**Kick-off: wrist-driven partial-hand prosthesis, child, right hand**

Some children have a wrist, part of a palm and a working thumb, but no fingers. They need a light hand that closes its fingers against their own thumb when they bend the wrist toward the palm, and opens by itself when they relax. No batteries. We expect 100 a year, each sized to one child.

**Fit for the first child**
- Forearm: 59 x 54 mm at 116 mm behind the wrist axis, and 51 x 37 mm at 5 mm behind it.
- Palm: 57 x 36 mm at its widest, 147 mm round. The thumb's root needs an oval of 32 x 33 mm.
- The wrist moves comfortably 30 degrees back and 30 forward. A full fist must take no more than 35 degrees of that.

**Limits**
- Mass 180 g.
- Wrist axis to middle fingertip 145 mm; width across the wrist 80 mm, to fit under a sleeve.
- Nothing further than 135 mm behind the wrist axis, to free the elbow.

**Loads**
- Hold a 0.3 kg cup at a wrist effort of 1.2 N m.
- Survive 2.5 N m at the wrist, forced either way.
- Take 5 N on a fingertip, and a brief 10 N knock from the side.
- Last 100,000 grips, about a year's use before the child outgrows it.

**Environment and care**
- Sweat, rain, sand, and a hot car at 60 °C.
- Nothing hard may press on the skin. Whatever touches it needs ISO 10993 evidence.
- The fitter must be able to ease tight spots in the clinic.
- The family must be able to readjust the closing and replace small worn parts at home.

We have an orthopaedic workshop with forming, laminating, sewing, printing, routing, milling and turning. Outside suppliers offer moulding, casting, sheet metal and catalogue hardware.

The designer's answer:

### What 30 degrees of wrist must do

A fist needs 90 degrees at each knuckle and 44 to 57 at the second joints. On a cord lever of about 6.5 mm the knuckle takes 10.2 mm of cord, and the second joint about 5 mm. With some 2 mm for pin play and slack, the wrist must draw about 17 mm.

I use the range from 26 degrees back to 4 forward. Over 30 degrees (0.524 rad) that asks for a lever of 17.4 / 0.524 = 33 mm. So the cords cross the back of the wrist high up, on a bridge over the back of the palm.

- **Grip:** 1.2 N m / 0.033 m = 36 N of cord, or 9 N a finger.
- **Forced forward:** 2.5 / 0.033 = 76 N of cord, or 38 N on each of two wrist pivots. If two fingers hold the object, each of their cords sees about 40 N.
- **Forced back:** the cords don't help, so the wrist joints need their own stops.

### Layout choices

| Choice | Taken | Rejected, and why |
|---|---|---|
| Wrist joints | Half laps, 72 mm over the fasteners | Bar beside arm: 2 x (29 + 4.5 + 5.3) = 77.6 mm, and 81 mm with a 1.7 mm screw head on each side |
| Fingers | Two joints on one cord, so the finger wraps | Rigid finger hinged at the knuckle: 3.6 N at the tips x 2 x friction 0.3, assumed for wet pads, = 2.2 N, but the cup weighs 2.9 N |
| Sharing the pull | Cords tied to adjustable pins | A rocking balance bar: only about 7 mm lies between pins and socket with the wrist back |
| Knuckle pins | Shut in under a cover | Pins pushed in from the side: the fingers are fanned and staggered, so a neighbour is in the way |
| Palm socket | Printed | Formed on a model: 61 mm wide inside, between openings of 49 and 36 mm, so a rigid shell comes off only by breaking the model, which the lining needs too |

### Wrist: a hinge that is also a stop

Each side has a bar on the cuff and an arm on the hand frame, halved into each other. Both shoulders of each lap close at 26 degrees back, where the fingers are just open, so the cords never hang slack. The shoulders reach 7.5 mm from the axis. Forced back with 2.5 N m they bear an estimated 22 MPa, against about 48 for the nylon, with about 190 N on each pivot. On the stops that covers a light push, but not the body's weight on the hand or a fall. A child will fall on it, and merely leaning, say 20 kg at 50 mm from the axis, makes 200 x 0.05 = 10 N m, or 4 x 22 = 88 MPa on the shoulders. No nylon wrist of this size holds that, so it must break without sharp edges or loose metal reaching the skin. That takes a soft guard inside each lap, which isn't in the model yet, and a test before release. The instructions and the fitter tell the family that it can't be leaned on.

Nylon on a screw thread would wear, so each pivot is a stainless sleeve. It is pressed into the bar and clamped by an M3 screw, and the frame's eye turns on its 4.9 mm journal. At 38 N the eye sees 38 / (4.9 x 2.0) = 3.9 MPa. The eye has 0.1 mm of play at each face, so tightening the screw can't lock the wrist.

### Fingers that wrap and return

First segments are 15.5 to 21.5 mm between pins and 10 mm wide. At the knuckle the cord unwinds from a grooved heel on the tongue. The tip segment has a fixed bend where a third joint would be.

The cord turns about 80 degrees between cuff and knuckle. At a friction of 0.15 that costs a factor of e^(0.15 x 1.4) = 1.23. The tips then give 36 / 1.23 x 6.5 / 48 = 4.0 N together, or about 3.6 N after the elastics and the pins' friction. A wrapped cup sees an estimated 6 N.

Elastic cord along the finger's back opens it: 0.8 N x 3.95 mm = 3.2 N mm at each joint, against about 1.1 N mm of finger weight. Fanned fingers would run into each other as they curl back toward the wrist. The knuckle pins therefore spread over 13.5 degrees and the fingers over 23.5, so that the tips close side by side.

### Cords and their adjustment

The pull cords are 0.8 mm braided UHMWPE. The guide, the block's lip and the entry to the tip are rounded to 3 mm where the cord slides. Three square pins in a housing on the cuff hold the cords, and a tapping screw draws each pin back by 0.8 mm a turn. They start with 5, 8 and 5 mm of take-up. Ring and little finger share a pin, so they can't be set apart.

### Cuff and socket against the skin

The cuff is about 110 mm long. With its pressure centred some 70 mm apart, a grip presses 1.2 / 0.07 = 17 N on the forearm; half the length would double that. Soft linings cover the screw posts in cuff and socket, and run past the shells' edges. The socket's entry is 133 mm round inside its lining and the palm is 147, so the hand goes in cupped and the lining gives way.

### Pieces, materials and processes

Every unit has its own sizes, so at 100 a year no mould pays, except one open plate for the fingertip pads, which are all alike.

| Piece | Material | Process, and what it asks |
|---|---|---|
| Cuff shell | PET, 2 mm | Cut flat, rolled warm, welded; a plain oval cone |
| Cuff liner | Foam, 2 mm | Cut and rolled warm, open seam |
| Cuff rim | Foam | Routed from both sides |
| Socket shell | PETG | Filament printed, standing on the thumb opening |
| Socket liner | Fabric padding, 2 mm | Stretched over a hand model, edges trimmed |
| Hand frame, knuckle cover, bridge, bars | PA12 | Powder printed; wrist eyes and seats reamed to 5 mm |
| Finger segments, pins, tensioner | PA12 | Powder printed; bores wide enough to clear of powder |
| Fingertip pads | Silicone | Cast in an open milled plate, struck off flat on the side that is bonded |
| Pivot sleeves | Stainless steel 303 | Turned in one chucking |

Screws, nuts, sleeve nuts, washers, cord and elastic are bought.

### Assembly and home repair

1. Fit the tensioner and bars to the cuff, then line it and bond on the rim.
2. Pin the fingers together, bond on their pads, lay them in the frame and screw on the cover.
3. Slide the frame sideways onto both journals, which point the same way, and tighten the pivots to 0.15 N m.
4. Set in the socket, lay the bridge over it, screw both fast and line the socket.
5. Tie the elastics, then the cords with the wrist on its stop.

Tip segments are held by snap pins, whose barbs are squeezed to let them out. A bag of spares holds four of these, a knuckle pin, a tensioner pin with its screw, and hanks of cord and elastic. Spare fingertip pads and a tube of silicone adhesive must still be added; the model has neither.

### Verdict on each target

- **Volume, 100 a year, one size each:** met; no piece needs an injection mould.
- **Fit to forearm, palm and thumb:** met in size, with 59 x 54 and 51 x 37 mm inside the cuff's lining, and 57 x 36 and 32 x 33 mm inside the socket's; getting the hand in is to be tried at the fitting.
- **Fist within 35 degrees:** met, 30.
- **Opens by itself:** to be tested. The elastics outdo the fingers' weight, 3.2 against 1.1 N mm, but cord friction and the weight of a relaxed hand come on top. At the wrist, with the fingers almost open, they leave at most 4 x 2.1 / 6.5 x 33 = 43 N mm, which lifts under 90 g at 50 mm. Palm, socket and fingers together are likely heavier, so an elastic across the wrist must be sized from their weight.
- **Mass 180 g:** to be tested. The model has an estimated 150 g, and the room over the shells, the guards inside the laps and the elastic across the wrist must fit in the other 30 g.
- **Reach 145 mm:** met, 131.
- **Wrist width 80 mm:** met as modelled, 72. The room over the shells and the guards inside the laps may together add no more than 3.9 mm a side.
- **135 mm behind the axis:** met, 119.
- **Cup of 0.3 kg:** to be tested. 6 x 2 x 0.3 = 3.6 N holds 2.9 N, with little to spare on nylon and wet pads.
- **2.5 N m forced:** to be tested. The stops hold on paper, 22 against 48 MPa. The pivots aren't shown to: forced back, each takes about 190 N, its collar lifts at an estimated 200 N, and creep in the clamped nylon lowers that. Stops further from the axis would ease them. The block beside the index slot is slender if one finger takes most of the load, so its stress must be worked out too.
- **5 N on a tip, 10 N side knock:** to be tested. The weak places are the neck behind the index slot, and the root of the palm strap at the thumb arm; both are to be calculated first.
- **100,000 grips; sweat, rain and sand:** to be tested. The joints are open and unsealed. At full stroke the cords clear the socket's soft edge by an estimated 0.4 to 1 mm, so rubbing is possible until that edge is trimmed lower.
- **Hot car, 60 °C:** to be tested. PET and PETG soften near 75 °C, which is also what lets the fitter ease them.
- **Easing in the clinic:** met with warm air for the free parts of cuff and socket. Under the bars, the tensioner, the bridge and the palm strap there is only about 0.2 mm of room or less, so a tight spot there is missed and needs a new shell. These parts must be printed to stand clear of the shell except at its screws; how far, and whether the screws alone then hold the shell firmly, is to be found at fittings. It adds bulk, and each millimetre that it lifts the cords costs 1 / 34 = 3% of the grip.
- **Nothing hard on the skin:** to be tested, at the thumb and at the wrist. Bare nylon fingertips would press on the thumb, so each has a silicone pad, 2.5 mm thick and 0.7 mm proud of the nylon. Even 5 N on an estimated 25 mm² is 0.2 MPa, which sinks silicone of about 1 MPa by 20%, or 0.5 mm. That keeps the thumb off the nylon as long as it lands on the pads, which is to be tried at the fitting. The inner ends of both pivots are unlined, and the nearer one, the thumb-side nut, stands only 1.4 mm clear of the wrist. The guards inside the laps must cover them, and the laps move out to make room.
- **ISO 10993:** to be tested, on the two linings, the cuff's rim and the fingertips.
- **Readjustment at home:** met for the index finger, the middle finger and the other two as a pair, with 5 mm or more of take-up on each tensioner pin; missed between ring and little finger, until each has its own pin.
- **Small repairs at home:** to be tested. A tensioner pin unscrews, but its cords' glued knots must be cut and tied anew. Snap pins push in by hand, but their barbs lie in a recess and need fine tweezers to come out, which is to be tested. The knuckle pins lie under bridge and cover, so changing one at home is to be tested. A worn fingertip pad is peeled off and a new one glued on; how well the glue holds on nylon is to be tested too.

One weakness stays open. Nothing balances the fingers against each other, so the first finger to be fully blocked stops the wrist, while the 6 N on a cup counts on all four. Setting the tensioner so that they close together helps on one shape only. A spring in each cord, or a balance that fits the room, has to be worked out.

The model that follows has neither the room over the shells nor the guards inside the laps yet. I won't release it for a child until both are in and the wrist has been shown to break safely.

design.py (build123d, millimetres) builds the pieces and their assembly, and ends with product, the parts list, where each made piece names the folder of its shop programs. Its other words: bodies: what moves as one, the first standing still; joins: how the copies of a body hold; joints: a tree, each at 0 in the pose drawn; holds_by: the pair that keeps a setting, or hand, or load; flexible: thin and springy; stops: copies that meet at the end of a range; couples: gears, screws, belts and cables; followers: pushed along until they touch; cables: drawn only; order: each copy with the way it comes from, and how far; show: about six seconds of the product at work; comes_out: pulls right out; beside: lies by the product; in_place: wound, tied or threaded where it sits; yearly: how many are made in a year; spec: the ratings, loads, sizes and flows of such a product; drives: what moves each axis; tools: tool points with their payload. Part 1 of 2:

FILE: design.py
"""Wrist-driven partial-hand prosthesis for a child, right hand.

Bending the wrist draws four cords over the bridge and closes the fingers against the wearer's own thumb.
Elastics open the fingers again. X runs toward the little finger, Y toward the palm, Z toward the fingertips.
"""
import functools
import itertools
import math

from build123d import *


# Fasteners
M3, PITCH, CLEAR_HOLE = 3, 0.5, 3.4
SUNK_M3, SUNK_COVER, SUNK_RIM = (M3, 5.5), (2.5, 4.7), 0.4  # shank and head of the countersunk screws, and the head's rim; ISO 7046
RAISED_H = 0.7  # the side screw's crown stands proud of the frame; ISO 7047
COVER_PITCH, COVER_PILOT, COVER_CLEAR = 1.1, 2, 2.9  # the cover's screws form their own thread
ADJUSTER_D, ADJUSTER_L, ADJUSTER_PITCH, ADJUSTER_PILOT, ADJUSTER_CLEAR = 2.2, 16, 0.8, 1.7, 2.6  # ISO 7049 ST2.2
# The wrist turns on two collared sleeves: the spigot is pressed into a bar, the collar is clamped against it, and the frame's eye runs on the journal
SLEEVE_BORE, SPIGOT_D, SPIGOT_L, COLLAR_D, COLLAR_T, JOURNAL_D, JOURNAL_L, SLEEVE_EDGE = 3.2, 5.05, 2.8, 8, 0.5, 4.9, 2.5, 0.2
PIVOT_DRILL, PIVOT_HOLE = 4.8, 5  # seats and eyes sinter 0.1 to 0.2 small, and are drilled and reamed to size
SEAT_L, LEAD_IN = 3, 0.3  # a seat is longer than its spigot, so that the nut clamps the bar
PIVOT_L, PIVOT_FLANGE, WASHER_BORE, WASHER_D, WASHER_T = 8, 6.9, 3.2, 7, 0.5  # ISO 7380-2 and ISO 7089 M3
WAFER_D, WAFER_T = 7, 0.8  # the head of the thumb side's pivot lies in a recess of the frame's eye
LOW_HEAD_D, LOW_HEAD_T = 6, 0.8  # the housing screws' heads lie under the liner
NUT_AF, NUT_H, THIN_NUT_H = 5.5, 2.4, 1.5  # ISO 4032 and ISO 4035 M3
POST_D, POST_L, POST_HOLE, FLANGE_D, FLANGE_T = 4, 3.5, 4.3, 6.5, 0.6  # slotted flat-headed posts on the skin side
LONG_POST_L, POST_PLAY = 5, 0.5  # a screw clamps the pieces before its post bottoms, and ends short of the post's slot
CORD_D, ELASTIC_D, KNOT_R = 0.8, 1.5, 1.6
CORD_HOLE, CHANNEL_D = 1.8, 2  # bores that sinter open: short and upright, long and lying
SLIDE_R = 3  # every edge that a pull cord slides over

# Cuff: an oval cone
SHELL_T, LINER_T = 2, 2
CUFF_REAR, CUFF_FRONT = (3.1, 33.5, 31, -1), (114, 29.5, 22.5, -1)  # z, half width, half depth, centre y
# Heights of the scalloped front edges, at even steps from the little-finger side to the thumb side
SHELL_EDGE = [110, 107.3, 103, 101, 100.5, 100.7, 101, 101, 101.8, 103.6, 106, 107.4, 107.8]
LINER_EDGE = [114, 112.5, 109, 106.7, 106, 106.5, 107, 107.8, 108.8, 109.5, 110, 110.4, 110.5]
RIM_OUT, RIM_H, RIM_R, RIM_SEAT, RIM_LIP = 5.3, 6, 5, 0.4, 2  # the rim stands so far out from the shell, round behind and hollow in front
RIBS, CUFF_RIB_H = 96, (0.1, 0.04)  # fine lengthwise ribs on cuff and socket: their number in a round, and their height at the cuff's rear and front
RIB_FADE = (0.25, 0.5)  # they fade out toward the bars, between these shares of the half depth
SEAM_W, RIM_SEAM_W, RIM_SEAM_ANGLE = 0.2, 0.8, 140
DRIVER_HOLE = 5  # on the palm side, in line with each housing screw

# Wrist
WRIST_Y, WRIST_Z, WRIST_REST, WRIST_TRAVEL = 3, 119, 26, 30
# Each half lap is a rule joint: both its shoulders close on the back when the fingers are just open, so the cords never hang slack.
# Forward, the cords end the travel when the fist is closed.
STOP_R, STOP_RUN = 7.5, {1: 9, -1: 6}  # the shoulders reach so far from the axis, and run out into each link's back edge
STOP_ANGLE = {1: (0, 18), -1: (3, 3)}  # of their faces from the back toward the elbow, beside the bar's tongue and beside the frame's
LAP_IN, LAP_X, LAP_GAP, LAP_PLAY, LAP_CORNER, LAP_ROOT, LAP_PAD = 29, 31.7, 0.4, 0.3, 4, 0.4, 6  # LAP_X: each bar's face toward the frame
PIVOT_IN, PIVOT_OUT = LAP_X - SEAT_L, LAP_X + SEAT_L  # where a pivot's head and its washer bear
BOSS_D, RECESS_D, END_PLAY = 7.5, 8.4, 0.1  # flat faces for head and washer, room for the collar, and play at each face of an eye
BAR_IN, BAR_OUT, BAR_W, BAR_EDGE, BAR_INNER_EDGE = 29.7, 35, 11, 1, 0.6
BAR_PITCH = 10
STRAIGHT_BAR = (2, 79, (1, 2), 2.5)  # y of the holes, z of the first, the two that take screws, run past the first
CRANKED_BAR = (-3.5, 67.5, (1, 3), 1.5)
CRANK_Z = 105

# Tensioner
TENSIONER_X, TENSIONER_Z, SADDLE_PLAY = -1.8, 89.5, 0.1
HOUSING_W, HOUSING_L, HOUSING_H, HOUSING_WALL = 24.5, 14.5, 8.6, 1.5
EAR_X, EAR_DROP, EAR_T, EAR_SEAT, EAR_W, EAR_LEAN, EAR_BLEND = 13.4, 2.6, 3.8, 3.2, 8.4, 20, 3
SLIDER_W, SLIDER_L, SLIDER_PITCH, SLIDER_UP, SLIDER_PLAY = 4.5, 17.5, 6.5, 4.7, 0.25
SLIDER_OUT = (5, 8, 5)  # each pin's setting from the rear wall, which is the cord that it can still take up
SLIDER_TRAVEL, SLIDER_EYE = ADJUSTER_L - HOUSING_WALL, 14.8
CORD_PIN = {"index": 0, "middle": 1, "ring": 2, "little": 2}  # ring and little finger share a pin

# Socket: oval sections from the wrist to the thumb opening; centre x, y, z, turn about X, Y, Z, half axes
SOCKET = [(-0.8, -4, 12.6, -5.5, 0.5, 9, 26.5, 23.5),
          (-3.1, -3.2, 21, -14, -4, 5, 29.9, 22.7),
          (-6, -2, 31.5, -25, -8, -2, 32.5, 22),
          (-11.5, 0.8, 43, -29, -15, -6, 30.4, 22.2),
          (-19, 4, 51.5, -34, -23, -8, 25.7, 21.5),
          (-27, 6.8, 57.7, -40, -32, -20, 19.8, 20.5)]
MOUTH_R, TRIM_R = 75, 66  # the wrist edges of shell and liner arch across back and palm, and reach lowest beside the hinges
# The ribs on its back run from the wrist to the bridge: their pitches from the palm side, their lean, and shares of the wall's length and of the full depth
FLUTES, FLUTE_LEAN, FLUTE_RUN = range(24, 62), 18, [(0.01, -0.3), (0.08, 0.8), (0.18, 1), (0.28, 1), (0.38, 0.8), (0.48, -0.3)]
FLUTE_W, FLUTE_DEPTH = 1.1, 0.08  # the hollow between two ribs
ROLL_OUT, ROLL_H, ROLL_TUCK = 1.6, 3.3, 45  # the liner's rolled wrist edge stands so far out from the shell, is so high, and tucks under at that angle
ROLL_CORE = 0.1  # the radius inside its fold
ROLL_CENTRE = (ROLL_OUT - LINER_T - ROLL_CORE, -LINER_T - ROLL_CORE)
THUMB_LIP, THUMB_FLARE, THUMB_SKIVE = 2, 15, 118  # at the thumb it stands so far proud of the shell, opens at that angle, and is skived to a cone

# Frame, knuckle cover and bridge; outlines are x, z from the wrist axis
FRAME_T, FRAME_EDGE, LOBE_R, LOBE_CORNER = 10, 0.7, 9, 3.5
ARM_IN, ARM_OUT = LAP_IN, 33.5
FRAME_HOLLOW = [(-19.2, 73.5), (-11, 71.3), (0, 66.6), (11, 59.1), (22.2, 46.6), (26.7, 36.5), (ARM_IN, 27)]
THUMB_ARM_IN = [(-LAP_IN, 6), (-30.8, 12), (-34.8, 20), (-36.9, 24), (-39.2, 29), (-41.8, 39), (-43.7, 45)]
THUMB_ARM_OUT = [(-35.2, 6), (-36.3, 12), (-39.3, 20), (-42.8, 28), (-46.2, 36), (-47.5, 45)]
THUMB_ARM_ENDS = [(0, 1), (0, 1)]
# The bridge continues the thumb arm flush, on a half lap round the thumb screw: its face above the socket, its seam behind the screw and its end ahead
SPLICE_UP, SPLICE_BACK, SPLICE_AHEAD, SPLICE_PLAY = 2.7, 8, 3.7, 0.1
STRAP_W, STRAP_T, STRAP_CROWN, STRAP_CENTRE, STRAP_TURN = 11, 3, 0.7, (-13, 0, 39.5), 35
STRAP_SWELL, STRAP_ROOT = 2.4, 54  # over so many degrees it swells into the knuckle block
COVER_SEAM, SEAM_GAP, SEAM_EDGE = [(10, 55.3), (36, 48.5)], 0.2, 0.4
COVER_SCREWS = [(-15.4, 77), (7.6, 74), (23.5, 56)]
DOWELS, DOWEL_D, DOWEL_H, DOWEL_PLAY = [(-16.2, 82.6), (29, 60)], 2.4, 2.5, 0.3  # they locate the cover and take the fingers' push on it
# The bridge is cut from one smooth hood, which rises out of the thumb arm's outer face, spans the socket and sinks onto the index knuckle.
# The hood's sections: z, x of the thumb side, of the crest and of the little-finger side, height
HOOD = [(22, -40, -10, 30, 21.5), (30, -43.8, -8, 31, 23.4), (38, -46.8, -6, 28.8, 24), (46, -47.4, -6, 23, 23.6), (54, -46, -8, 17, 21.7),
        (62, -44, -11, 11, 18.4), (70, -41, -15, 6, 13), (78, -36, -18, 2, 7.9), (86, -29, -20, -1, 4.9)]
HOOD_FULL, HOOD_T, BAND_EDGE, BAND_PLAY = 2.4, 6.5, 1, 0.15  # how full a section is (2: an ellipse); the band at its thickest, its edge, and its play on the socket
BRIDGE_REAR = [(-41.5, -5, 25), (-42.8, -5, 28), (-44, -5, 31), (-45, -6, 34.3), (-44.6, -9, 37.5), (-42, -13.2, 41.2), (-38, -17, 45.2), (-33, -19.2, 48.2), (-26, -21, 49.6),
               (-19, -22.4, 49.3), (-12, -23.3, 47.6), (0, -23.7, 42.2), (14, -21.2, 35.2), (23.5, -16, 31), (28.5, -10.3, 29.2), (30.5, -5, 28.5), (31, 0, 28.5)]
BRIDGE_FRONT = [(30.5, 3, 32.5), (29.3, 0, 36.5), (29, -5, 36.5), (26.3, -11, 38.2), (21, -16, 41), (14, -19.6, 44.4), (7, -21.6, 47.7), (0, -22.1, 51.1), (-6.5, -21.6, 54.3),
                (-12, -20.5, 57.3), (-15.3, -19.4, 59.8), (-16.4, -17.7, 63), (-15.4, -16, 65.8), (-13.6, -14.2, 68.3), (-12.3, -11.6, 71.8), (-12, -8.6, 76.5)]
BRIDGE_THUMB = [(-12.3, -7, 80), (-15.4, -6.2, 81.8), (-18.4, -6.9, 80.3), (-19.5, -8.3, 77.2), (-21.6, -10.4, 73.6), (-24.8, -12.6, 69.8), (-28.6, -14.5, 65.8), (-33.4, -15.2, 61),
                (-39.5, -13.4, 55), (-44, -9.6, 49.5), (-46.7, -5, 46.2), (-47.4, 0, 45.1), (-47.2, 3.6, 43.2), (-46.7, 5, 39.5), (-45.8, 5, 35), (-43.6, 5, 30), (-41.5, 5, 25), (-40.5, 0, 23)]
BRIDGE_SCREW_UP = 2  # the index foot's screw lies sunk in the band, with its head so far above the cover
FOOT_IN, FOOT_OUT, FOOT_DEPTH, FOOT_BOSS, FOOT_Z = 27.4, 30, 3, 7.2, (28.5, 36.8)
ARM_WEB = [(ARM_IN, 18), (26.7, 28), (24.8, 42.5)]  # on the palm side, it carries the arm past the recess for the bridge's foot
GUIDE_X, GUIDE_Z, GUIDE_TURN, GUIDE_UP, GUIDE_PITCH, GUIDE_L = -0.2, 46.8, 26, 26.3, 5.5, 6.6
GUIDE_BEND = 1.8  # each cord turns inside the guide, so far ahead of its middle
GUIDE_ARCH = [(-21, 19), (-17.5, 21.4), (-15, 23.3), (-13, 25.8), (-10, 28.4), (0, 29.4), (10.8, 28.8), (14, 25), (15.7, 22), (17.5, 20.4), (20.5, 18)]  # along the bridge, up
SOCKET_SCREWS = {"arm": (-0.5, 24, 3.6, POST_L), "thumb": (-0.5, 39.3, 5.4, LONG_POST_L), "side": (-0.5, 32.5, 6.5, POST_L)}  # y, z, head above the socket, post

# Fingers: knuckle x, z, fan angle, length of the first segment, shortening of the tip segment
FINGERS = {"index": (-9.4, 81, 4.5, 18.5, 0), "middle": (3, 79.3, 13.5, 21.5, 0), "ring": (14.8, 76, 19, 18.5, 0), "little": (25.4, 71.2, 28, 15.5, 5)}
# The knuckle pins are fanned less than the fingers by these angles, so that the tips close side by side
SKEW = {"index": -3.5, "middle": 0, "ring": 2, "little": 6.5}
FINGER_W, TONGUE_W, SLOT_W, TONGUE_R, FORK_R, JOINT_PLAY = 10, 3.6, 4.2, 4, 4.5, 0.7
ROOT_W, ROOT_SLOT = 4.4, 4.9  # the tongue at the knuckle, and its slot
KNUCKLE_R, SLOT_BACK, SHOULDER_W = FRAME_T / 2, 4.7, 8.4
GROOVE_R, GROOVE_W, CHANNEL_Y, HEEL_END = 3.2, 2, 3.1, 2
RIDGE_END, MOUTH_FLOOR = 3, 2  # the elastic's channel opens so far from each pin, and its floor runs on to the groove
CAM, CAM_R, CAM_FLANGE, CAM_ROOM = (1.9, -0.9), 4.2, 0.5, 7.2  # the cord unwinds from a grooved heel on the tongue, centred at y, z
LIP = (-2.4, -10.2)  # y, z of the round lip over which the cord slants into the block
TIE_T, TIE_Z, TIE_SPAN, FLOOR_Y = 1.4, 8, 10.5, 1.8  # a tie bar holds the cord in the link's open groove
RIB_H, RIB_T = 5, 4.4  # a rib on the palm side ties the block together behind the first two slots
HORN_W, HORN_H, NOTCH_END = 2.2, 6.3, 7.3
EYE_W, EYE_L, EYE_H, EYE_D = 3.8, 2.4, 2.8, 2
EYE_WAY = [(-6.2, -7.9), (-5.6, -5.9), (-4.8, -3.6)]  # y, z from the knuckle
TIP = [(0, -5, 0, 10, 9, 1.5), (0, 0, 0, 10, 9, 1.8), (0.1, 5.5, 5, 10, 8.8, 2.8), (1.3, 12, 11, 10, 9, 3.6), (3.5, 17.7, 24, 9.8, 9.2, 3.9),
       (7.2, 22.4, 41, 9.7, 9.6, 4.1), (11.4, 26.2, 48, 9.6, 9.8, 4.3)]  # y, z, bend, width, depth, corner radius
TIP_DOME = 4.3
PAD_L, PAD_W, PAD_T, PAD_EDGE = 9.2, 7.5, 2.5, 2.2  # a soft pad on each fingertip, for the thumb
PAD_AT, PAD_PLAY = (3.1, -1.2), 0.2  # y, z of the middle of its flat, as the tip's last section sees it, and its play at the step behind
TIP_CORD = [(2.8, 4), (3.4, 12), (4.9, 17.2), (8.5, 22.4), (13.3, 30.4)]  # y, z
TIP_ELASTIC = [(-3.3, 4), (-2.2, 8.5), (-0.5, 13), (1.7, 18.8), (3, 22), (3.1, 24.6)]
PIN_D, PIN_HOLE, PIN_SEAT, KNUCKLE_PIN_L = 3.6, 4.1, 4, 8.4  # a running fit as sintered
SEAT_AHEAD = 0.4  # the elastic draws link and pin back through their play, onto the knuckle's axis
PIN_AHEAD = SEAT_AHEAD - (PIN_SEAT - PIN_D) / 2
SNAP_D, SNAP_HOLE = 4.2, 4.7
HEAD_L, HEAD_W, HEAD_T, HEAD_SUNK = 6.6, 5.2, 1.6, 1
BARB_D, BARB_L, BARB_SUNK, BARB_PLAY = 4.8, 1.4, 1.4, 0.3
NECK_D, NECK_PILOT, NECK_HOLE = 3.8, 4, 4.1  # the barb's hole is sintered small and drilled
SPLIT_W, SPLIT_MOUTH, SPLIT_L = 1.6, 2, 8.1  # squeezed, the barb is 3.2 across
FINGER_TRAVEL = 90  # at each joint, from stop to stop

# Drive. The cords pass 33 above the wrist's axis, so its 30 degrees draw 17.4. An empty fist takes 10.2 at the knuckle and about 5 at the
# second joint; pin play and slack take the rest. A cord turns 80 degrees before it works the knuckle, on a lever of 6.6. With a friction
# of 0.15, and less elastic and pins, WRIST_TORQUE gives 3.6 N at two fingertips, or 6 N on a cup that lies in all four fingers.
WRIST_TORQUE, FORCED_TORQUE = 1.2, 2.5  # N m: a child's grip, and the wrist forced against the cords; they put 18 and 38 N on each pivot
# Forced back as hard, the four shoulders bear 22 MPa on their 17 mm2, against the nylon's 48, and each pivot takes about 190 N.
PIVOT_TORQUE = 0.15  # N m: 250 N clamp each bar, at 14 MPa under flange or washer; a collar begins to lift at 200 N on its journal
CORD_PULL, TIP_LOAD, KNOCK = 40, 5, 10  # N: on a cord when the wrist is forced against a held object, on a fingertip, and briefly from the side
ELASTIC_PULL, ELASTIC_STRETCH = 0.8, 40  # N and per cent, fingers open: 3 N mm at each joint, against 1.1 of the finger's weight
# One cord serves both joints of a finger, which share its travel as the object lets them
FIST = {"index": 44, "middle": 47, "ring": 48, "little": 57}  # second joints, with the knuckles on their stops

# Bag of spares
BAG, FILM_T, ZIP_W, ZIP_T = Pos(71, -48, 0), 0.2, 3, 1.4
# Its upper film, from the fold to the zip: x, y at the left and at the right seam, bow toward the fold, and heights at the shares of the width in BAG_ACROSS
BAG_ACROSS = (0.08, 0.22, 0.42, 0.62, 0.8, 0.93)
BAG_ROWS = [((-37.5, -20), (18.5, -28), 5, (0.4, 0.4, 0.4, 0.4, 0.4, 0.4)),
            ((-36.5, -17.5), (19, -25.5), 5, (3, 5, 6, 5.5, 4.5, 2.5)),
            ((-35, -13), (19, -20.5), 5, (5.5, 9, 9.5, 9, 8, 5)),
            ((-32.5, -6.5), (20.5, -14), 4, (7, 10.5, 10.5, 10, 9, 6.5)),
            ((-29, 2), (25, -6), 2, (4.5, 8, 9, 10, 8.5, 4.5)),
            ((-25.5, 11), (27, 3), 1, (2.5, 6.5, 9, 8, 6.5, 2.5)),
            ((-22.5, 19), (30.5, 11), 0, (2, 5.5, 7, 6, 3.5, 2)),
            ((-20, 26.5), (34, 17.5), 0, (1.5, 3, 3, 4, 2, 1.5)),
            ((-17.5, 33), (37, 23.5), 0, (0.4, 0.4, 0.4, 0.4, 0.4, 0.4))]
BAG_FLAP = [(-14, 38.5), (-3, 38), (9, 40), (19, 36), (28, 29.5), (38.5, 26.5)]
ELASTIC_HANK = (Pos(-0.5, -2) * Rot(0, 0, 22), 38, 12, 8, 1.8)  # place, length, width, turns, radius of the bundle
CORD_HANK = (Pos(14, 3) * Rot(0, 0, 183), 27, 8, 12, 1.5)
SPARE_SNAP_PINS = [Pos(x, y, FILM_T + HEAD_W / 2) * Rot(0, 0, turn) * Rot(90, 0, 0) for x, y, turn in ((-17.7, -22, -24), (-23.6, -10.2, -6), (-7.3, -11.8, 25), (-4, -20.3, 80))]
SPARE_KNUCKLE_PIN = Pos(-27.8, -17.2, FILM_T + PIN_D / 2) * Rot(0, 0, -18)
SPARE_SLIDER = Pos(-23, -2.5, FILM_T + SLIDER_W / 2) * Rot(0, 0, -95) * Rot(-90, 0, 0)
SPARE_SCREW = Pos(-16.4, -8, FILM_T + 2) * Rot(0, 0, 113) * Rot(0, 87, 0)

HAND = Pos(0, WRIST_Y, WRIST_Z) * Rot(WRIST_REST, 0, 0)
BASE = (Align.CENTER, Align.CENTER, Align.MIN)
HANGING = (Align.CENTER, Align.CENTER, Align.MAX)


# ---------------------------------------------------------------- Curved walls

def loop(points, steps=None):
    return Wire([Edge.make_spline(points, periodic=True, parameters=steps or list(range(len(points) + 1)))])


def oval(a, b, out=0, count=24):
    """Points round an ellipse, from the palm side, set out from it by out."""
    turns = [math.pi / 2 + 2 * math.pi * k / count for k in range(count)]
    return [Vector(a * math.cos(t), b * math.sin(t)) + Vector(b * math.cos(t), a * math.sin(t)).normalized() * out for t in turns]


def ribbed(ring, height=0):
    """A ring of the cuff as one arc for each rib; what sinks between two ribs rises in their crests."""
    line, points = loop(ring).edge().geom_adaptor(), []
    for k in range(2 * RIBS):
        along, share = k * len(ring) / (2 * RIBS), (abs(math.cos(math.pi * k / RIBS)) - RIB_FADE[0]) / (RIB_FADE[1] - RIB_FADE[0])
        out = Vector(line.DN(along, 1)).cross(Vector(0, 0, 1)).normalized()
        points.append(Vector(line.Value(along)) + out * height * min(max(share, 0), 1) * (k % 2 - 0.5))
    return [Edge.make_three_point_arc(points[k - 2], points[k - 1], points[k]) for k in range(0, 2 * RIBS, 2)]


def flute(wall, run):
    """The hollow between two ribs, through points on a wall; each has its share of the full depth."""
    points, sections = [point for point, _ in run], []
    for point, share in run:
        out = wall.normal_at(point)
        across, root = (points[-1] - points[0]).cross(out).normalized(), point - out * FLUTE_DEPTH * share
        sections.append(Wire.make_polygon([root, *(root + (out * FLUTE_DEPTH + across * side * FLUTE_W / 2) * 1.4 for side in (-1, 1))]))
    return Solid.make_loft(sections)


def sleeve(*bands, ends=()):
    """A wall round the limb; each band of rings is one of its faces, and each ring of ends a flat one."""
    faces = [face for rings in bands for face in Shell.make_loft([loop(ring) for ring in rings]).faces()]
    return Solid(Shell([*faces, *(Face(loop(ring)) for ring in ends)])).fix()


def cuff_section(z):
    """Half width, half depth and centre of the cuff's outside."""
    share = (z - CUFF_REAR[0]) / (CUFF_FRONT[0] - CUFF_REAR[0])
    return [rear + (front - rear) * share for rear, front in zip(CUFF_REAR[1:], CUFF_FRONT[1:])]


def cuff_ring(z, out=0, up=0):
    a, b, y = cuff_section(z)
    return [p + Vector(0, y, z + up) for p in oval(a, b, out)]


def cuff_edge(heights, out):
    """The scalloped front edge, alike on the back and on the palm side."""
    half = len(heights) - 1
    return [cuff_ring(heights[half - abs(half - (k + half // 2) % (2 * half))], out)[k] for k in range(2 * half)]


@functools.cache
def cuff_skin(out=0):
    return Solid.make_loft([loop(cuff_ring(z, out)) for z in (CUFF_REAR[0], CUFF_FRONT[0])])


def socket_plane(k):
    return Plane(Pos(*SOCKET[k][:3]) * Rot(*SOCKET[k][3:6]))


def arched(point):
    """A point of the first section, moved onto the arch of the wrist edge."""
    plane = socket_plane(0)
    return point + plane.z_dir * (math.sqrt(MOUTH_R ** 2 - plane.to_local_coords(point).X ** 2) - MOUTH_R)


def socket_ring(k, out=0, up=0):
    """Section k, set out square to the wall."""
    plane, (a, b), points = socket_plane(k), SOCKET[k][6:], []
    for inner, outer in zip(oval(a, b), oval(a, b, 1)):
        point = plane.from_local_coords(inner)
        if out:
            way = plane.from_local_coords(outer) - point
            point += way * out / (abs(way.dot(wall_of(socket_skin()).normal_at(point))) if k else 1)
        points.append((point if k else arched(point)) + plane.z_dir * up)
    return points


def socket_rings(out=0):
    return [socket_ring(k, out) for k in range(len(SOCKET))]


@functools.cache
def socket_skin(out=0):
    rings = socket_rings(out)
    wrist = [p.project_to_plane(socket_plane(0).offset(-FRAME_T)) for p in rings[0]]
    return sleeve(rings, (wrist, rings[0]), ends=(wrist, rings[-1]))


def hood(inset=0):
    rings = []
    for z, thumb, crest, little, height in HOOD:
        unit = [p / (abs(p.X) ** HOOD_FULL + abs(p.Y) ** HOOD_FULL) ** (1 / HOOD_FULL) for p in oval(1, 1)]
        rings.append(loop([(crest + p.X * ((little - crest if p.X > 0 else crest - thumb) - inset), p.Y * max(height - inset, 1), z) for p in unit]))
    return Solid.make_loft(rings)


@functools.cache
def wall_of(skin):
    return skin.faces().sort_by(SortBy.AREA)[-1]


def seat(skin, inside, way):
    """The place where a line from inside leaves a skin: Z stands square on it, Y points toward the fingers."""
    point, normal = max(wall_of(skin).find_intersection_points(Axis(inside, way)), key=lambda hit: hit[0].dot(Vector(way)))
    return Plane(point, x_dir=Vector(0, 0, 1).cross(normal), z_dir=normal).location


def under_shell(place, head=FLANGE_D):
    """Where a flat head bears on the hollow inside of the cuff, below a seat."""
    rim = [place * Pos(side * head / 2, 0, -2 * SHELL_T) for side in (-1, 1)]
    room = min((seat(cuff_skin(-SHELL_T), p.position, p.z_axis.direction).position - p.position).length for p in rim)
    return place * Pos(0, 0, room - 2 * SHELL_T)


def channel(points, d=CHANNEL_D):
    """A smooth bore through points y, z."""
    path = Edge.make_spline([Vector(0, y, z) for y, z in points])
    return Solid.sweep(Face(Wire.make_circle(d / 2, Plane(path @ 0, x_dir=(1, 0, 0), z_dir=path % 0))), Wire([path]))


def cord_bore(start, corner, end):
    """A bore with one round bend, on whose inner wall a cord runs from start past corner to end; it falls away from the cord at both mouths."""
    back, ahead = (start - corner).normalized(), (end - corner).normalized()
    inward = (back + ahead).normalized()
    middle = corner - inward * (CORD_HOLE - CORD_D) / 2
    with BuildLine(mode=Mode.PRIVATE) as path:
        FilletPolyline(middle + back * 7 + inward * 0.2, middle, middle + ahead * 5 + inward * 0.2, radius=SLIDE_R + CORD_HOLE / 2)
    line = path.wire()
    return Solid.sweep(Face(Wire.make_circle(CORD_HOLE / 2, Plane(line @ 0, z_dir=line % 0))), line)


def countersunk(depth, size=SUNK_M3):
    """The room for a countersunk screw whose head is flush at z = 0."""
    bore, head = size[0] / 2 + 0.2, size[1] / 2
    with BuildPart() as room:
        with BuildSketch(Plane.XZ):
            Polygon((0, -depth), (bore, -depth), (bore, bore - head - SUNK_RIM), (head + 0.1, 0.1 - SUNK_RIM), (head + 0.1, 4), (0, 4), align=None)
        revolve(axis=Axis.Z)
    return room.part


# ---------------------------------------------------------------- Places

def finger_root(name):
    """At the knuckle, Z along the finger."""
    x, z, fan = FINGERS[name][:3]
    return Pos(x, 0, z) * Rot(0, fan, 0)


def knuckle(name):
    """At the knuckle, X along its pin."""
    return finger_root(name) * Rot(0, -SKEW[name], 0)


def middle_joint(name):
    return finger_root(name) * Pos(0, 0, FINGERS[name][3])


def tie_bar(name):
    """y, z of the centre of a tie bar's round face."""
    return FRAME_T / 2 - TIE_T + SLIDE_R, max(TIE_Z, FINGERS[name][3] - TIE_SPAN)


def polar(radius, angle, centre=(0, 0)):
    return centre[0] + radius * math.cos(math.radians(angle)), centre[1] + radius * math.sin(math.radians(angle))


def on_back(x, z, up=0):
    """On the back of the frame, Z pointing out of it."""
    return Pos(x, -FRAME_T / 2 - up, z) * Rot(90, 0, 0)


def pivot(side, x):
    """On the wrist axis, Z pointing outward."""
    return Pos(side * x, WRIST_Y, WRIST_Z) * Rot(0, side * 90, 0)


def bar_holes(side, used=False):
    """For each hole of a bar, its seat on the cuff and the place of the screw's head."""
    y, first, screwed, _ = STRAIGHT_BAR if side > 0 else CRANKED_BAR
    seats = [seat(cuff_skin(), (0, y, first + k * BAR_PITCH), (side, 0, 0)) for k in (screwed if used else range(4))]
    return [(s, s * Pos(0, 0, BAR_OUT - abs(s.position.X) - 0.2)) for s in seats]


@functools.cache
def socket_screw(name):
    """The places of a socket screw's post and head."""
    y, z, head, _ = SOCKET_SCREWS[name]
    place = seat(socket_skin(), (-10, y, z), (1 if name == "side" else -1, 0, 0))
    normal = place.z_axis.direction
    place = Plane(place.position, x_dir=(0, 1, 0), z_dir=(1, 0, 0) if name == "side" else (normal.X, 0, normal.Z)).location  # square to the frame's arm
    return place * Pos(0, 0, -SHELL_T), place * Pos(0, 0, head)


TENSIONER = seat(cuff_skin(), (TENSIONER_X, 0, TENSIONER_Z), (0, -1, 0))
EARS = [Pos(side * EAR_X, 0, -EAR_DROP) * Rot(0, side * EAR_LEAN, 0) for side in (-1, 1)]
CHANNELS = [Pos(k * SLIDER_PITCH, HOUSING_WALL - HOUSING_L / 2, SLIDER_UP) * Rot(-90, 0, 0) for k in (-1, 0, 1)]
SLIDERS = [TENSIONER * place * Pos(0, 0, out) for place, out in zip(CHANNELS, SLIDER_OUT)]
BAR_SCREWS = bar_holes(1, True) + bar_holes(-1, True)
CUFF_HOLES = [*((place, POST_HOLE) for place, _ in BAR_SCREWS), *((TENSIONER * ear, CLEAR_HOLE) for ear in EARS),
              *((seat(cuff_skin(), (TENSIONER * ear).position, -(TENSIONER * ear).z_axis.direction), DRIVER_HOLE) for ear in EARS)]
MOUTH = socket_plane(0).location
PIN_KNOT = Pos(-1.2, -1.7, SLIDER_L + 1)
GUIDE = Pos(GUIDE_X, 0, GUIDE_Z) * Rot(0, GUIDE_TURN, 0)
# The wrist's laps, with Z pointing outward and X along the bar or the frame's arm
CRANK = {1: 0, -1: math.degrees(math.atan2(WRIST_Y - CRANKED_BAR[0], WRIST_Z - CRANK_Z))}
BAR_LAPS = {side: Pos(0, WRIST_Y, WRIST_Z) * Rot(-CRANK[side], 0, 0) * Plane((0, 0, 0), x_dir=(0, 0, -1), z_dir=(side, 0, 0)).location for side in (1, -1)}
FRAME_LAPS = {side: Plane((0, 0, 0), x_dir=(0, 0, 1), z_dir=(side, 0, 0)).location for side in (1, -1)}
# On each bar's face toward the frame. Both look toward the thumb side, so that the frame slides onto both journals at once.
SLEEVES = {side: Pos(side * LAP_X, WRIST_Y, WRIST_Z) * Rot(0, -90, 0) for side in (1, -1)}
# Under each pivot screw's head, Z along its shank: both point toward the little finger.
PIVOTS = {side: Pos(x, WRIST_Y, WRIST_Z) * Rot(0, 90, 0) for side, x in ((1, PIVOT_IN), (-1, -PIVOT_OUT))}


def over_guide(k, name, wrist=0):
    """A cord's knot, its corner in the guide and its way into the block, as the hand sees them."""
    knot = (HAND * Rot(-wrist, 0, 0)).inverse() * SLIDERS[CORD_PIN[name]] * PIN_KNOT
    corner = Pos(0, 0, GUIDE_BEND - GUIDE_L / 2) * GUIDE * Pos((k - 1.5) * GUIDE_PITCH, -GUIDE_UP, GUIDE_L / 2)
    entry = knuckle(name) * Pos(0, *polar(SLIDE_R + CORD_D / 2, 135, LIP))
    return knot.position, corner.position, entry.position


# ---------------------------------------------------------------- Wrist laps

def past_stop(stop, palm=0):
    """All that lies round a link's end, from its stop face at that angle on the back to so far along its palm side."""
    far, back = 2 * BAR_W, math.copysign(2 * BAR_W, stop)
    corners = [polar(far, stop), (-far, back), (-far, -back), (palm, -back), (palm, -back / far), (0, 0)]
    return corners if stop > 0 else corners[::-1]


def lap_horn(width, stop, run, start, end, edge):
    """The link's back edge rises to the top of its stop face."""
    with BuildPart() as horn:
        with BuildSketch(Plane.XY.offset(start)):
            top, foot = polar(STOP_R, stop), (run, math.copysign(width / 2 - 0.1, stop))
            Polygon((0, 0), top, foot, (run, 0), align=None)
        extrude(amount=end - start, dir=(0, 0, 1))
        fillet(horn.edges().sort_by_distance((Vector(*top, end) + Vector(*foot, end)) / 2)[0], edge)
    return horn.part


def lap_end(width, stop):
    """What is taken off round a tongue, beyond its stop face."""
    with BuildPart() as room:
        with BuildSketch(Plane.XY.offset(LAP_X)):
            Polygon(past_stop(stop), align=None)
            Circle(width / 2, mode=Mode.SUBTRACT)
        extrude(amount=2 * SEAT_L, both=True)
    return room.part


def lap_room(width, stop, floor, outward):
    """What one half of a lap gives up to the other's tongue, which is so wide; it lies outside or inside the floor."""
    with BuildPart() as room:
        with BuildSketch(Plane.XY.offset(floor)) as outline:
            Circle(width / 2 + LAP_PLAY)
            Polygon(past_stop(stop, LAP_CORNER), align=None)
            fillet(outline.vertices().sort_by_distance((LAP_CORNER, -math.copysign(LAP_CORNER, stop), 0))[0], BAR_EDGE)
        extrude(amount=outward * 2 * SEAT_L)
        fillet(room.faces().sort_by(Axis((0, 0, 0), (0, 0, outward)))[0].edges(), LAP_ROOT)
    return room.part


def disc(d, start, end):
    """On the wrist axis, between two distances from the middle of the arm."""
    return Solid.make_cylinder(d / 2, abs(end - start), Plane.XY.offset(min(start, end)))


def pivot_bore(start, end):
    """A seat or an eye, with a lead-in at its start, where the sleeve enters."""
    lead = math.copysign(LEAD_IN, end - start)
    with BuildPart() as bore:
        with BuildSketch(Plane.XZ):
            with BuildLine():
                Polyline((0, start), (PIVOT_HOLE / 2 + LEAD_IN, start), (PIVOT_HOLE / 2, start + lead), (PIVOT_HOLE / 2, end), (0, end), close=True)
            make_face()
        revolve(axis=Axis.Z)
    return bore.part


# ---------------------------------------------------------------- Forearm

def seam(width, angle=0):
    """A butt seam along the cuff, at an angle from the palm side."""
    return Solid.make_box(width, 45, WRIST_Z, Plane((-width / 2, 0, -1))).rotate(Axis.Z, angle)


def make_cuff_shell():
    """The ribbed stockinette that holds the warm sheet on its form leaves its print, which fades toward the wrist."""
    rings = [ribbed(cuff_ring(CUFF_REAR[0]), CUFF_RIB_H[0]), ribbed(cuff_edge(SHELL_EDGE, 0), CUFF_RIB_H[1]),
             ribbed(cuff_edge(SHELL_EDGE, -SHELL_T)), ribbed(cuff_ring(CUFF_REAR[0], -SHELL_T))]
    with BuildPart() as shell:
        add(Solid(Shell([Face.make_surface_from_curves(*arcs) for k in range(4) for arcs in zip(rings[k - 1], rings[k])])).fix())
        for place, d in CUFF_HOLES:
            with Locations(place):
                Cylinder(d / 2, 4 * SHELL_T, mode=Mode.SUBTRACT)
    return shell.part


def make_cuff_liner():
    outer, inner = ([cuff_ring(0, out), cuff_edge(LINER_EDGE, out)] for out in (-SHELL_T, -SHELL_T - LINER_T))
    with BuildPart() as liner:
        add(sleeve(outer, inner, *zip(outer, inner)))
        add(seam(SEAM_W), mode=Mode.SUBTRACT)
    return liner.part


def rim_ring(out, z):
    return cuff_ring(CUFF_REAR[0], out, z - CUFF_REAR[0])


def make_cuff_rim():
    # No machine here turns a wrapped sheet's edge, so it is cut from foam sheet and bonded round the liner's end, away from the skin
    heel = [polar(RIM_R, angle, (RIM_OUT - RIM_R, RIM_R)) for angle in range(0, -91, -15)]
    corners = [heel[-1], (-SHELL_T, 0), (-SHELL_T, CUFF_REAR[0]), (RIM_SEAT, CUFF_REAR[0]), (RIM_OUT - RIM_LIP, RIM_H), (RIM_OUT, RIM_H), heel[0]]
    with BuildPart() as rim:
        add(sleeve(*([rim_ring(*point) for point in band] for band in (heel, *zip(corners, corners[1:])))))
        add(seam(RIM_SEAM_W, RIM_SEAM_ANGLE), mode=Mode.SUBTRACT)
    return rim.part


def forearm_bar(side):
    """A round-ended bar, saddled on the cuff, with its half of the wrist's lap."""
    holes, lap = bar_holes(side), BAR_LAPS[side]
    end = holes[0][1].position
    line = [(end.Y, end.Z - (STRAIGHT_BAR if side > 0 else CRANKED_BAR)[3]), (WRIST_Y, WRIST_Z)]
    with BuildPart() as bar:
        with BuildSketch(Plane.YZ.offset(side * BAR_IN)):
            if side > 0:
                SlotCenterPoint(((line[0][0] + WRIST_Y) / 2, (line[0][1] + WRIST_Z) / 2), line[1], BAR_W)
            else:
                with BuildLine():
                    FilletPolyline(line[0], (end.Y, CRANK_Z), line[1], radius=20)
                    offset(amount=BAR_W / 2)
                make_face()
        extrude(amount=BAR_OUT - BAR_IN, dir=(side, 0, 0))
        fillet(bar.faces().sort_by(Axis((0, 0, 0), (side, 0, 0)))[-1].edges(), BAR_EDGE)
        fillet(bar.faces().sort_by(Axis((0, 0, 0), (side, 0, 0)))[0].edges(), BAR_INNER_EDGE)
        add(cuff_skin(), mode=Mode.SUBTRACT)
        tongue, shoulder = (side * (angle + CRANK[side] - 90) for angle in STOP_ANGLE[side])
        if side > 0:
            add(lap * lap_horn(BAR_W, tongue, STOP_RUN[side], BAR_IN, ARM_OUT, FRAME_EDGE))
            add(lap * disc(BOSS_D, PIVOT_OUT, BAR_OUT), mode=Mode.SUBTRACT)
        else:
            with BuildSketch(Plane(lap).offset(BAR_IN)):  # a pad on the inside carries the lap past its shoulder
                SlotCenterPoint((LAP_PAD / 2, 0), (0, 0), BAR_W - 2 * BAR_INNER_EDGE - 0.2)
            extrude(amount=LAP_IN - BAR_IN)
            chamfer(bar.faces().sort_by(Axis.X)[-1].edges(), LAP_ROOT)
            add([lap * disc(BOSS_D, PIVOT_IN, LAP_IN), lap * lap_horn(BAR_W, tongue, STOP_RUN[side], LAP_IN, BAR_OUT, BAR_EDGE)])
        add(lap * lap_end(BAR_W, tongue), mode=Mode.SUBTRACT)
        add(lap * lap_room(FRAME_T, shoulder, LAP_X, -side), mode=Mode.SUBTRACT)
        add(lap * pivot_bore(LAP_X, LAP_X + side * SEAT_L), mode=Mode.SUBTRACT)
        add([head * countersunk(7) for _, head in holes], mode=Mode.SUBTRACT)
        with Locations([on_cuff for on_cuff, _ in bar_holes(side, used=True)]):
            Cylinder(POST_HOLE / 2, 2 * (POST_L + POST_PLAY - SHELL_T), mode=Mode.SUBTRACT)
    return bar.part


def make_straight_bar():
    return forearm_bar(1)


def make_cranked_bar():
    return forearm_bar(-1)


def make_pivot_sleeve():
    """Its collar bears on the bar at z = 0."""
    with BuildPart() as bush:
        Cylinder(SPIGOT_D / 2, SPIGOT_L, align=HANGING)
        Cylinder(COLLAR_D / 2, COLLAR_T, align=BASE)
        Cylinder(JOURNAL_D / 2, COLLAR_T + JOURNAL_L, align=BASE)
        rims = bush.edges().filter_by(GeomType.CIRCLE).sort_by(Axis.Z)
        chamfer([rims[0], rims[-1]], SLEEVE_EDGE)
        root = bush.edges().filter_by_position(Axis.Z, COLLAR_T - 0.01, COLLAR_T + 0.01).sort_by(SortBy.RADIUS)[0]
        fillet(root, SLEEVE_EDGE)
        Hole(SLEEVE_BORE / 2)
    return bush.part


def make_tensioner_housing():
    with BuildPart() as housing:
        with BuildPart(mode=Mode.PRIVATE) as ear_pad:
            Box(EAR_W, HOUSING_L - 0.6, EAR_T + 3, align=HANGING)
            fillet(ear_pad.edges().filter_by(Axis.Z), 2)
            fillet(ear_pad.edges().group_by(Axis.Z)[-1], 0.6)
        with BuildSketch(Plane.XZ):
            with Locations((0, HOUSING_H)):
                RectangleRounded(HOUSING_W, HOUSING_H + 8, 3.5, align=(Align.CENTER, Align.MAX))
        extrude(amount=HOUSING_L / 2, both=True)
        fillet(housing.faces().filter_by(Axis.Y).edges(), 0.7)
        with Locations([ear * Pos(0, 0, EAR_T) for ear in EARS]):
            add(ear_pad.part)
        with BuildPart(mode=Mode.PRIVATE) as blend:  # the body's flank runs into each ear
            with BuildSketch(Plane.XZ) as corner:
                toe = (EARS[1] * Pos(0, 0, EAR_T)).position
                heel = (HOUSING_W / 2, toe.Z + (toe.X - HOUSING_W / 2) * math.tan(math.radians(EAR_LEAN)))
                Polygon((HOUSING_W / 2 - 1, 0), (toe.X, 0), (toe.X, toe.Z), heel, (HOUSING_W / 2, SLIDER_UP), align=None)
                fillet(corner.vertices().sort_by_distance((*heel, 0))[0], EAR_BLEND)
            extrude(amount=HOUSING_L / 2 - 1, both=True)
        add([blend.part, blend.part.mirror(Plane.YZ)])
        add(TENSIONER.inverse() * cuff_skin(SADDLE_PLAY), mode=Mode.SUBTRACT)
        with Locations(CHANNELS):
            Box(SLIDER_W + 2 * SLIDER_PLAY, SLIDER_W + 2 * SLIDER_PLAY, HOUSING_L, align=BASE, mode=Mode.SUBTRACT)
            Hole(ADJUSTER_CLEAR / 2)
        with Locations(EARS):
            Hole(CLEAR_HOLE / 2)
        with BuildSketch(*(ear * Pos(0, 0, EAR_SEAT) for ear in EARS)):  # shallow seats for the nuts
            RegularPolygon(NUT_AF / 2 + 0.1, 6, major_radius=False)
        extrude(amount=HOUSING_H, mode=Mode.SUBTRACT)
    return housing.part


def make_tensioner_pin():
    with BuildPart() as pin:
        Box(SLIDER_W, SLIDER_W, SLIDER_L, align=BASE)
        fillet(pin.edges().group_by(Axis.Z)[-1].filter_by(Axis.X), 1.8)
        fillet(pin.faces().filter_by(Axis.X).edges(), 0.7)
        Cylinder(ADJUSTER_PILOT / 2, SLIDER_EYE, align=BASE, mode=Mode.SUBTRACT)
        with Locations(Pos(0, 0, SLIDER_EYE) * Rot(0, 90, 0)):
            Hole(CORD_HOLE / 2)
        with Locations([Pos(side * SLIDER_W / 2, 0, SLIDER_EYE) * Rot(0, side * 90, 0) for side in (-1, 1)]):
            Cone(CORD_HOLE / 2, CORD_HOLE / 2 + LEAD_IN, LEAD_IN, align=HANGING, mode=Mode.SUBTRACT)
    return pin.part


# ---------------------------------------------------------------- Palm

# The liner stands on its mouth, the shell on its thumb opening.
THUMB = MOUTH.inverse() * socket_plane(-1).location
WRIST_TRIM = Pos(0, 0, -ROLL_H - TRIM_R) * Rot(90, 0, 0)
SHELL = socket_plane(-1).location * Rot(180, 0, 0)


def make_socket_shell():
    # The former can't release a hand's shape, so it is printed in the cuff's kind of plastic, coloured through, and is eased warm like sheet
    outer, inner, wall = socket_rings(), socket_rings(-SHELL_T), wall_of(socket_skin())
    with BuildPart() as shell:
        add(SHELL.inverse() * sleeve(outer, inner, (outer[0], inner[0]), (outer[-1], inner[-1])))
        side = socket_screw("side")[0]
        with Locations(SHELL.inverse() * side * Pos(0, 0, SHELL_T / 2)):  # a flat boss for the bridge's foot to clamp on
            Cylinder(FOOT_BOSS / 2, FOOT_IN - side.position.X - SHELL_T / 2, align=BASE)
        with Locations([SHELL.inverse() * socket_screw(name)[0] for name in SOCKET_SCREWS]):
            Cylinder(POST_HOLE / 2, 4 * SHELL_T, mode=Mode.SUBTRACT)
            Cylinder(FLANGE_D / 2 + 0.2, SHELL_T, align=HANGING, mode=Mode.SUBTRACT)
        add([SHELL.inverse() * flute(wall, [(wall.position_at((k + FLUTE_LEAN * up) / RIBS, up), share) for up, share in FLUTE_RUN]) for k in FLUTES], mode=Mode.SUBTRACT)
    return shell.part


def roll_rings(depth):
    """Round the liner's rolled edge, so deep under its skin side, from the tuck to the shell's edge."""
    return [socket_ring(0, *polar(ROLL_CORE + depth, angle, ROLL_CENTRE)) for angle in range(-ROLL_TUCK, 91, 27)]


def tuck_ring(depth, height=ROLL_H + 1.5):
    """Where the tucked-under edge, so deep under its skin side, is that far from the shell's edge."""
    out, up = polar(ROLL_CORE + depth, -ROLL_TUCK, ROLL_CENTRE)
    return socket_ring(0, out - (height + up) * math.tan(math.radians(ROLL_TUCK)), -height)


def thumb_ring(depth, height):
    """The thumb lip, so deep under its skin side and so far beyond the shell's end."""
    plane, flare, (a, b) = socket_plane(-1), math.radians(THUMB_FLARE), SOCKET[-1][6:]
    out = height * math.tan(flare) - (LINER_T - depth) / math.cos(flare)
    return [p + plane.from_local_coords(wider) - plane.from_local_coords(inner) + plane.z_dir * height
            for p, inner, wider in zip(socket_ring(-1, -SHELL_T), oval(a, b), oval(a, b, out))]


def skin_side_bands():
    """The liner's inner faces, from its rolled edge to the thumb lip; it lies snug round both edges of the shell."""
    turn = [socket_ring(0, *polar(LINER_T, angle, (-SHELL_T, 0))) for angle in (270, 240, 210, 180)]
    shell, count = wall_of(socket_skin(-SHELL_T)), len(turn[0])
    wall = [[shell.position_at(k / count, up) - shell.normal_at(k / count, up) * LINER_T for k in range(count)] for up in (0.1, 0.25, 0.4, 0.55, 0.7, 0.85, 0.99)]
    throat = thumb_ring(0, LINER_T * math.sin(math.radians(THUMB_FLARE)))
    bend = [edge + ((p + q) / 2 - edge).normalized() * LINER_T for edge, p, q in zip(socket_ring(-1, -SHELL_T), wall[-1], throat)]
    return [(roll_rings(0)[-1], turn[0]), turn, [turn[-1], *wall], [wall[-1], bend, throat], [throat, thumb_ring(0, 2 * THUMB_LIP)]]

def skive_height(radius):
    """Of the cone that opens the thumb lip, beyond the shell's end."""
    return THUMB_LIP + (radius + SHELL_T - sum(SOCKET[-1][6:]) / 2) / math.tan(math.radians(THUMB_SKIVE / 2))


def make_socket_liner():
    """Padding stretched over the model of the hand: an open sleeve with a rolled edge at the wrist and a flared lip round the thumb."""
    outer, skin, fold, roll = socket_rings(-SHELL_T), skin_side_bands(), roll_rings(0), roll_rings(LINER_T)
    lip = [skin[-1][-1], thumb_ring(LINER_T, 2 * THUMB_LIP), outer[-1]]
    tuck = [roll[0], tuck_ring(LINER_T), tuck_ring(0), fold[0]]
    with BuildPart() as liner:
        add(MOUTH.inverse() * sleeve(fold, *skin, *zip(lip, lip[1:]), outer, (outer[0], roll[-1]), roll, *zip(tuck, tuck[1:])))
        with Locations(THUMB * Pos(0, 0, skive_height(0))):
            Cone(0, 30, skive_height(30) - skive_height(0), align=BASE, mode=Mode.SUBTRACT)
        with Locations(WRIST_TRIM):
            Cylinder(TRIM_R, TRIM_R, mode=Mode.SUBTRACT)
    return liner.part


def prism(points, y0, y1):
    """An outline x, z drawn through from y0 to y1."""
    return Solid.extrude(Face(Wire.make_polygon([(x, y0, z) for x, z in points])), (0, y1 - y0, 0))


def bridge_band():
    """The hood's wall within the bridge's outline. Its edges stand square to the hood, but flat where it continues an arm of the frame."""
    skin, outline = hood(), [Vector(p) for p in BRIDGE_REAR + BRIDGE_FRONT + BRIDGE_THUMB]
    normals = [Vector(n.X, n.Y * (abs(p.Y) > FRAME_T / 2 + SPLICE_PLAY), n.Z) for p in outline for n in [wall_of(skin).normal_at(p)]]
    steps = [0, *itertools.accumulate((q - p).length for p, q in zip(outline, outline[1:] + outline[:1]))]
    edge = Shell.make_loft([loop([p + n * up for p, n in zip(outline, normals)], steps) for up in (2, -HOOD_T - 1.5)]).face()
    return min((skin - hood(HOOD_T)).split(edge, keep=Keep.ALL), key=lambda solid: solid.bounding_box().size.Y)


def bridge_foot(play=0):
    """The bridge's foot on the little-finger side, which is let into the frame's arm."""
    rear, front, inner = FOOT_Z[0] - play, FOOT_Z[1] + play, FOOT_IN - 10 * play
    return prism([(inner, rear), (FOOT_OUT, rear), (FOOT_OUT, front), (inner, front)], -FRAME_T / 2, FOOT_DEPTH + play)


def knuckle_line():
    """The front of the knuckle block: a face along each pin, with a small step from one to the next."""
    places = [knuckle(name) for name in FINGERS]
    fronts = [(place * Pos(0, 0, KNUCKLE_R)).position for place in places]
    borders = [FRAME_HOLLOW[0][0], *((a.X + b.X) / 2 for a, b in zip(fronts, fronts[1:])), ARM_OUT]
    return [[(x, front.Z - (x - front.X) * math.tan(math.radians(FINGERS[name][2] - SKEW[name]))) for x in span] for front, name, span in zip(fronts, FINGERS, zip(borders, borders[1:]))]


@functools.cache
def knuckle_block():
    """The block and the straight arm in one, before the cover is parted from it."""
    with BuildPart() as block:
        with BuildSketch(Plane.XZ) as plan:
            with BuildLine():
                Spline(FRAME_HOLLOW)
                Polyline(FRAME_HOLLOW[0], *(p for face in knuckle_line() for p in face), (ARM_OUT, 0), (ARM_IN, 0), FRAME_HOLLOW[-1])
            make_face()
            fillet(plan.vertices().group_by(Axis.X)[0].sort_by(Axis.Y)[0], 1)
        extrude(amount=FRAME_T / 2, both=True)
        fillet(block.faces().sort_by(Axis.X)[-1].edges().filter_by(Axis.Z), FRAME_EDGE)
        with BuildSketch():  # the side of the index knuckle is crowned
            with Locations((FRAME_HOLLOW[0][0] + 0.1, 0)):
                Rectangle(4, FRAME_T + 1)
                Circle(LOBE_R, align=(Align.MIN, Align.CENTER), mode=Mode.SUBTRACT)
        extrude(amount=100, mode=Mode.SUBTRACT)
        for name, ((x0, _), (x1, _)) in zip(FINGERS, knuckle_line()):
            with BuildPart(mode=Mode.PRIVATE) as corner:  # the palm side is rounded about the pin
                with Locations(knuckle(name)):
                    Box(30, 8, 8, align=(Align.CENTER, Align.MIN, Align.MIN))
                    Cylinder(KNUCKLE_R, 32, rotation=(0, 90, 0), mode=Mode.SUBTRACT)
                add(prism([(x0, 50), (x1, 50), (x1, 100), (x0, 100)], -1, 9), mode=Mode.INTERSECT)
            add(corner.part, mode=Mode.SUBTRACT)
        crown = block.faces().filter_by(GeomType.CYLINDER).sort_by(Axis.X)[0]
        fillet([edge for edge in crown.edges() if edge.center().Z > COVER_SCREWS[0][1] and edge.center().Y > 1 - FRAME_T / 2], LOBE_CORNER)
        add([knuckle(name) * knuckle_slot() for name in FINGERS], mode=Mode.SUBTRACT)
        with Locations([knuckle(name) * Pos(0, 0, SEAT_AHEAD) for name in FINGERS]):
            Cylinder(PIN_SEAT / 2, KNUCKLE_PIN_L + 0.5, rotation=(0, 90, 0), mode=Mode.SUBTRACT)
    return block.part


def knuckle_slot():
    """The room in which a tongue and its heel turn."""
    with BuildPart() as room:
        with BuildSketch(Plane.YZ):
            Circle(CAM_ROOM)
            Rectangle(2 * FRAME_T, FRAME_T, align=(Align.CENTER, Align.MIN))
            Rectangle(FRAME_T, 2 * (KNUCKLE_R + JOINT_PLAY), align=(Align.MIN, Align.CENTER))
        extrude(amount=ROOT_SLOT / 2, both=True)
    return room.part


def cord_way():
    """One slanting way from the back of the block, over a round lip, straight onto the tongue's heel."""
    back = -FRAME_T / 2 - 0.5
    with BuildPart() as room:
        with BuildSketch(Plane.YZ):
            Polygon((back, LIP[1]), LIP, (-0.5, -CAM_ROOM), (-0.5, -SLOT_BACK), (back, -SLOT_BACK), align=None)
            with Locations(LIP):
                Circle(SLIDE_R, mode=Mode.SUBTRACT)
        extrude(amount=CORD_HOLE / 2, both=True)
    return room.part


def cover_room(gap=0):
    (x0, z0), (x1, z1) = COVER_SEAM
    return prism([(x0, z0 + gap), (x1, z1 + gap), (x1, 95), (-25, 95), (-25, 60)], -FRAME_T, 0)


def socket_screw_room(name):
    post, head = socket_screw(name)
    return head * countersunk(8) + post * Solid.make_cylinder(POST_HOLE / 2, SOCKET_SCREWS[name][3] + POST_PLAY)


def splice(play=0):
    """The frame's side of the half lap between the thumb arm and the bridge."""
    post, seam, end, face = socket_screw("thumb")[0], SPLICE_BACK - play, -SPLICE_AHEAD - play, SHELL_T + SPLICE_UP
    corners = [(post * Pos(0, back, out)).position for back, out in ((seam, 12), (seam, face), (end, face), (end, -6), (50, -6), (50, 12))]
    return prism([(p.X, p.Z) for p in corners], -FRAME_T / 2 - SPLICE_PLAY, FRAME_T)
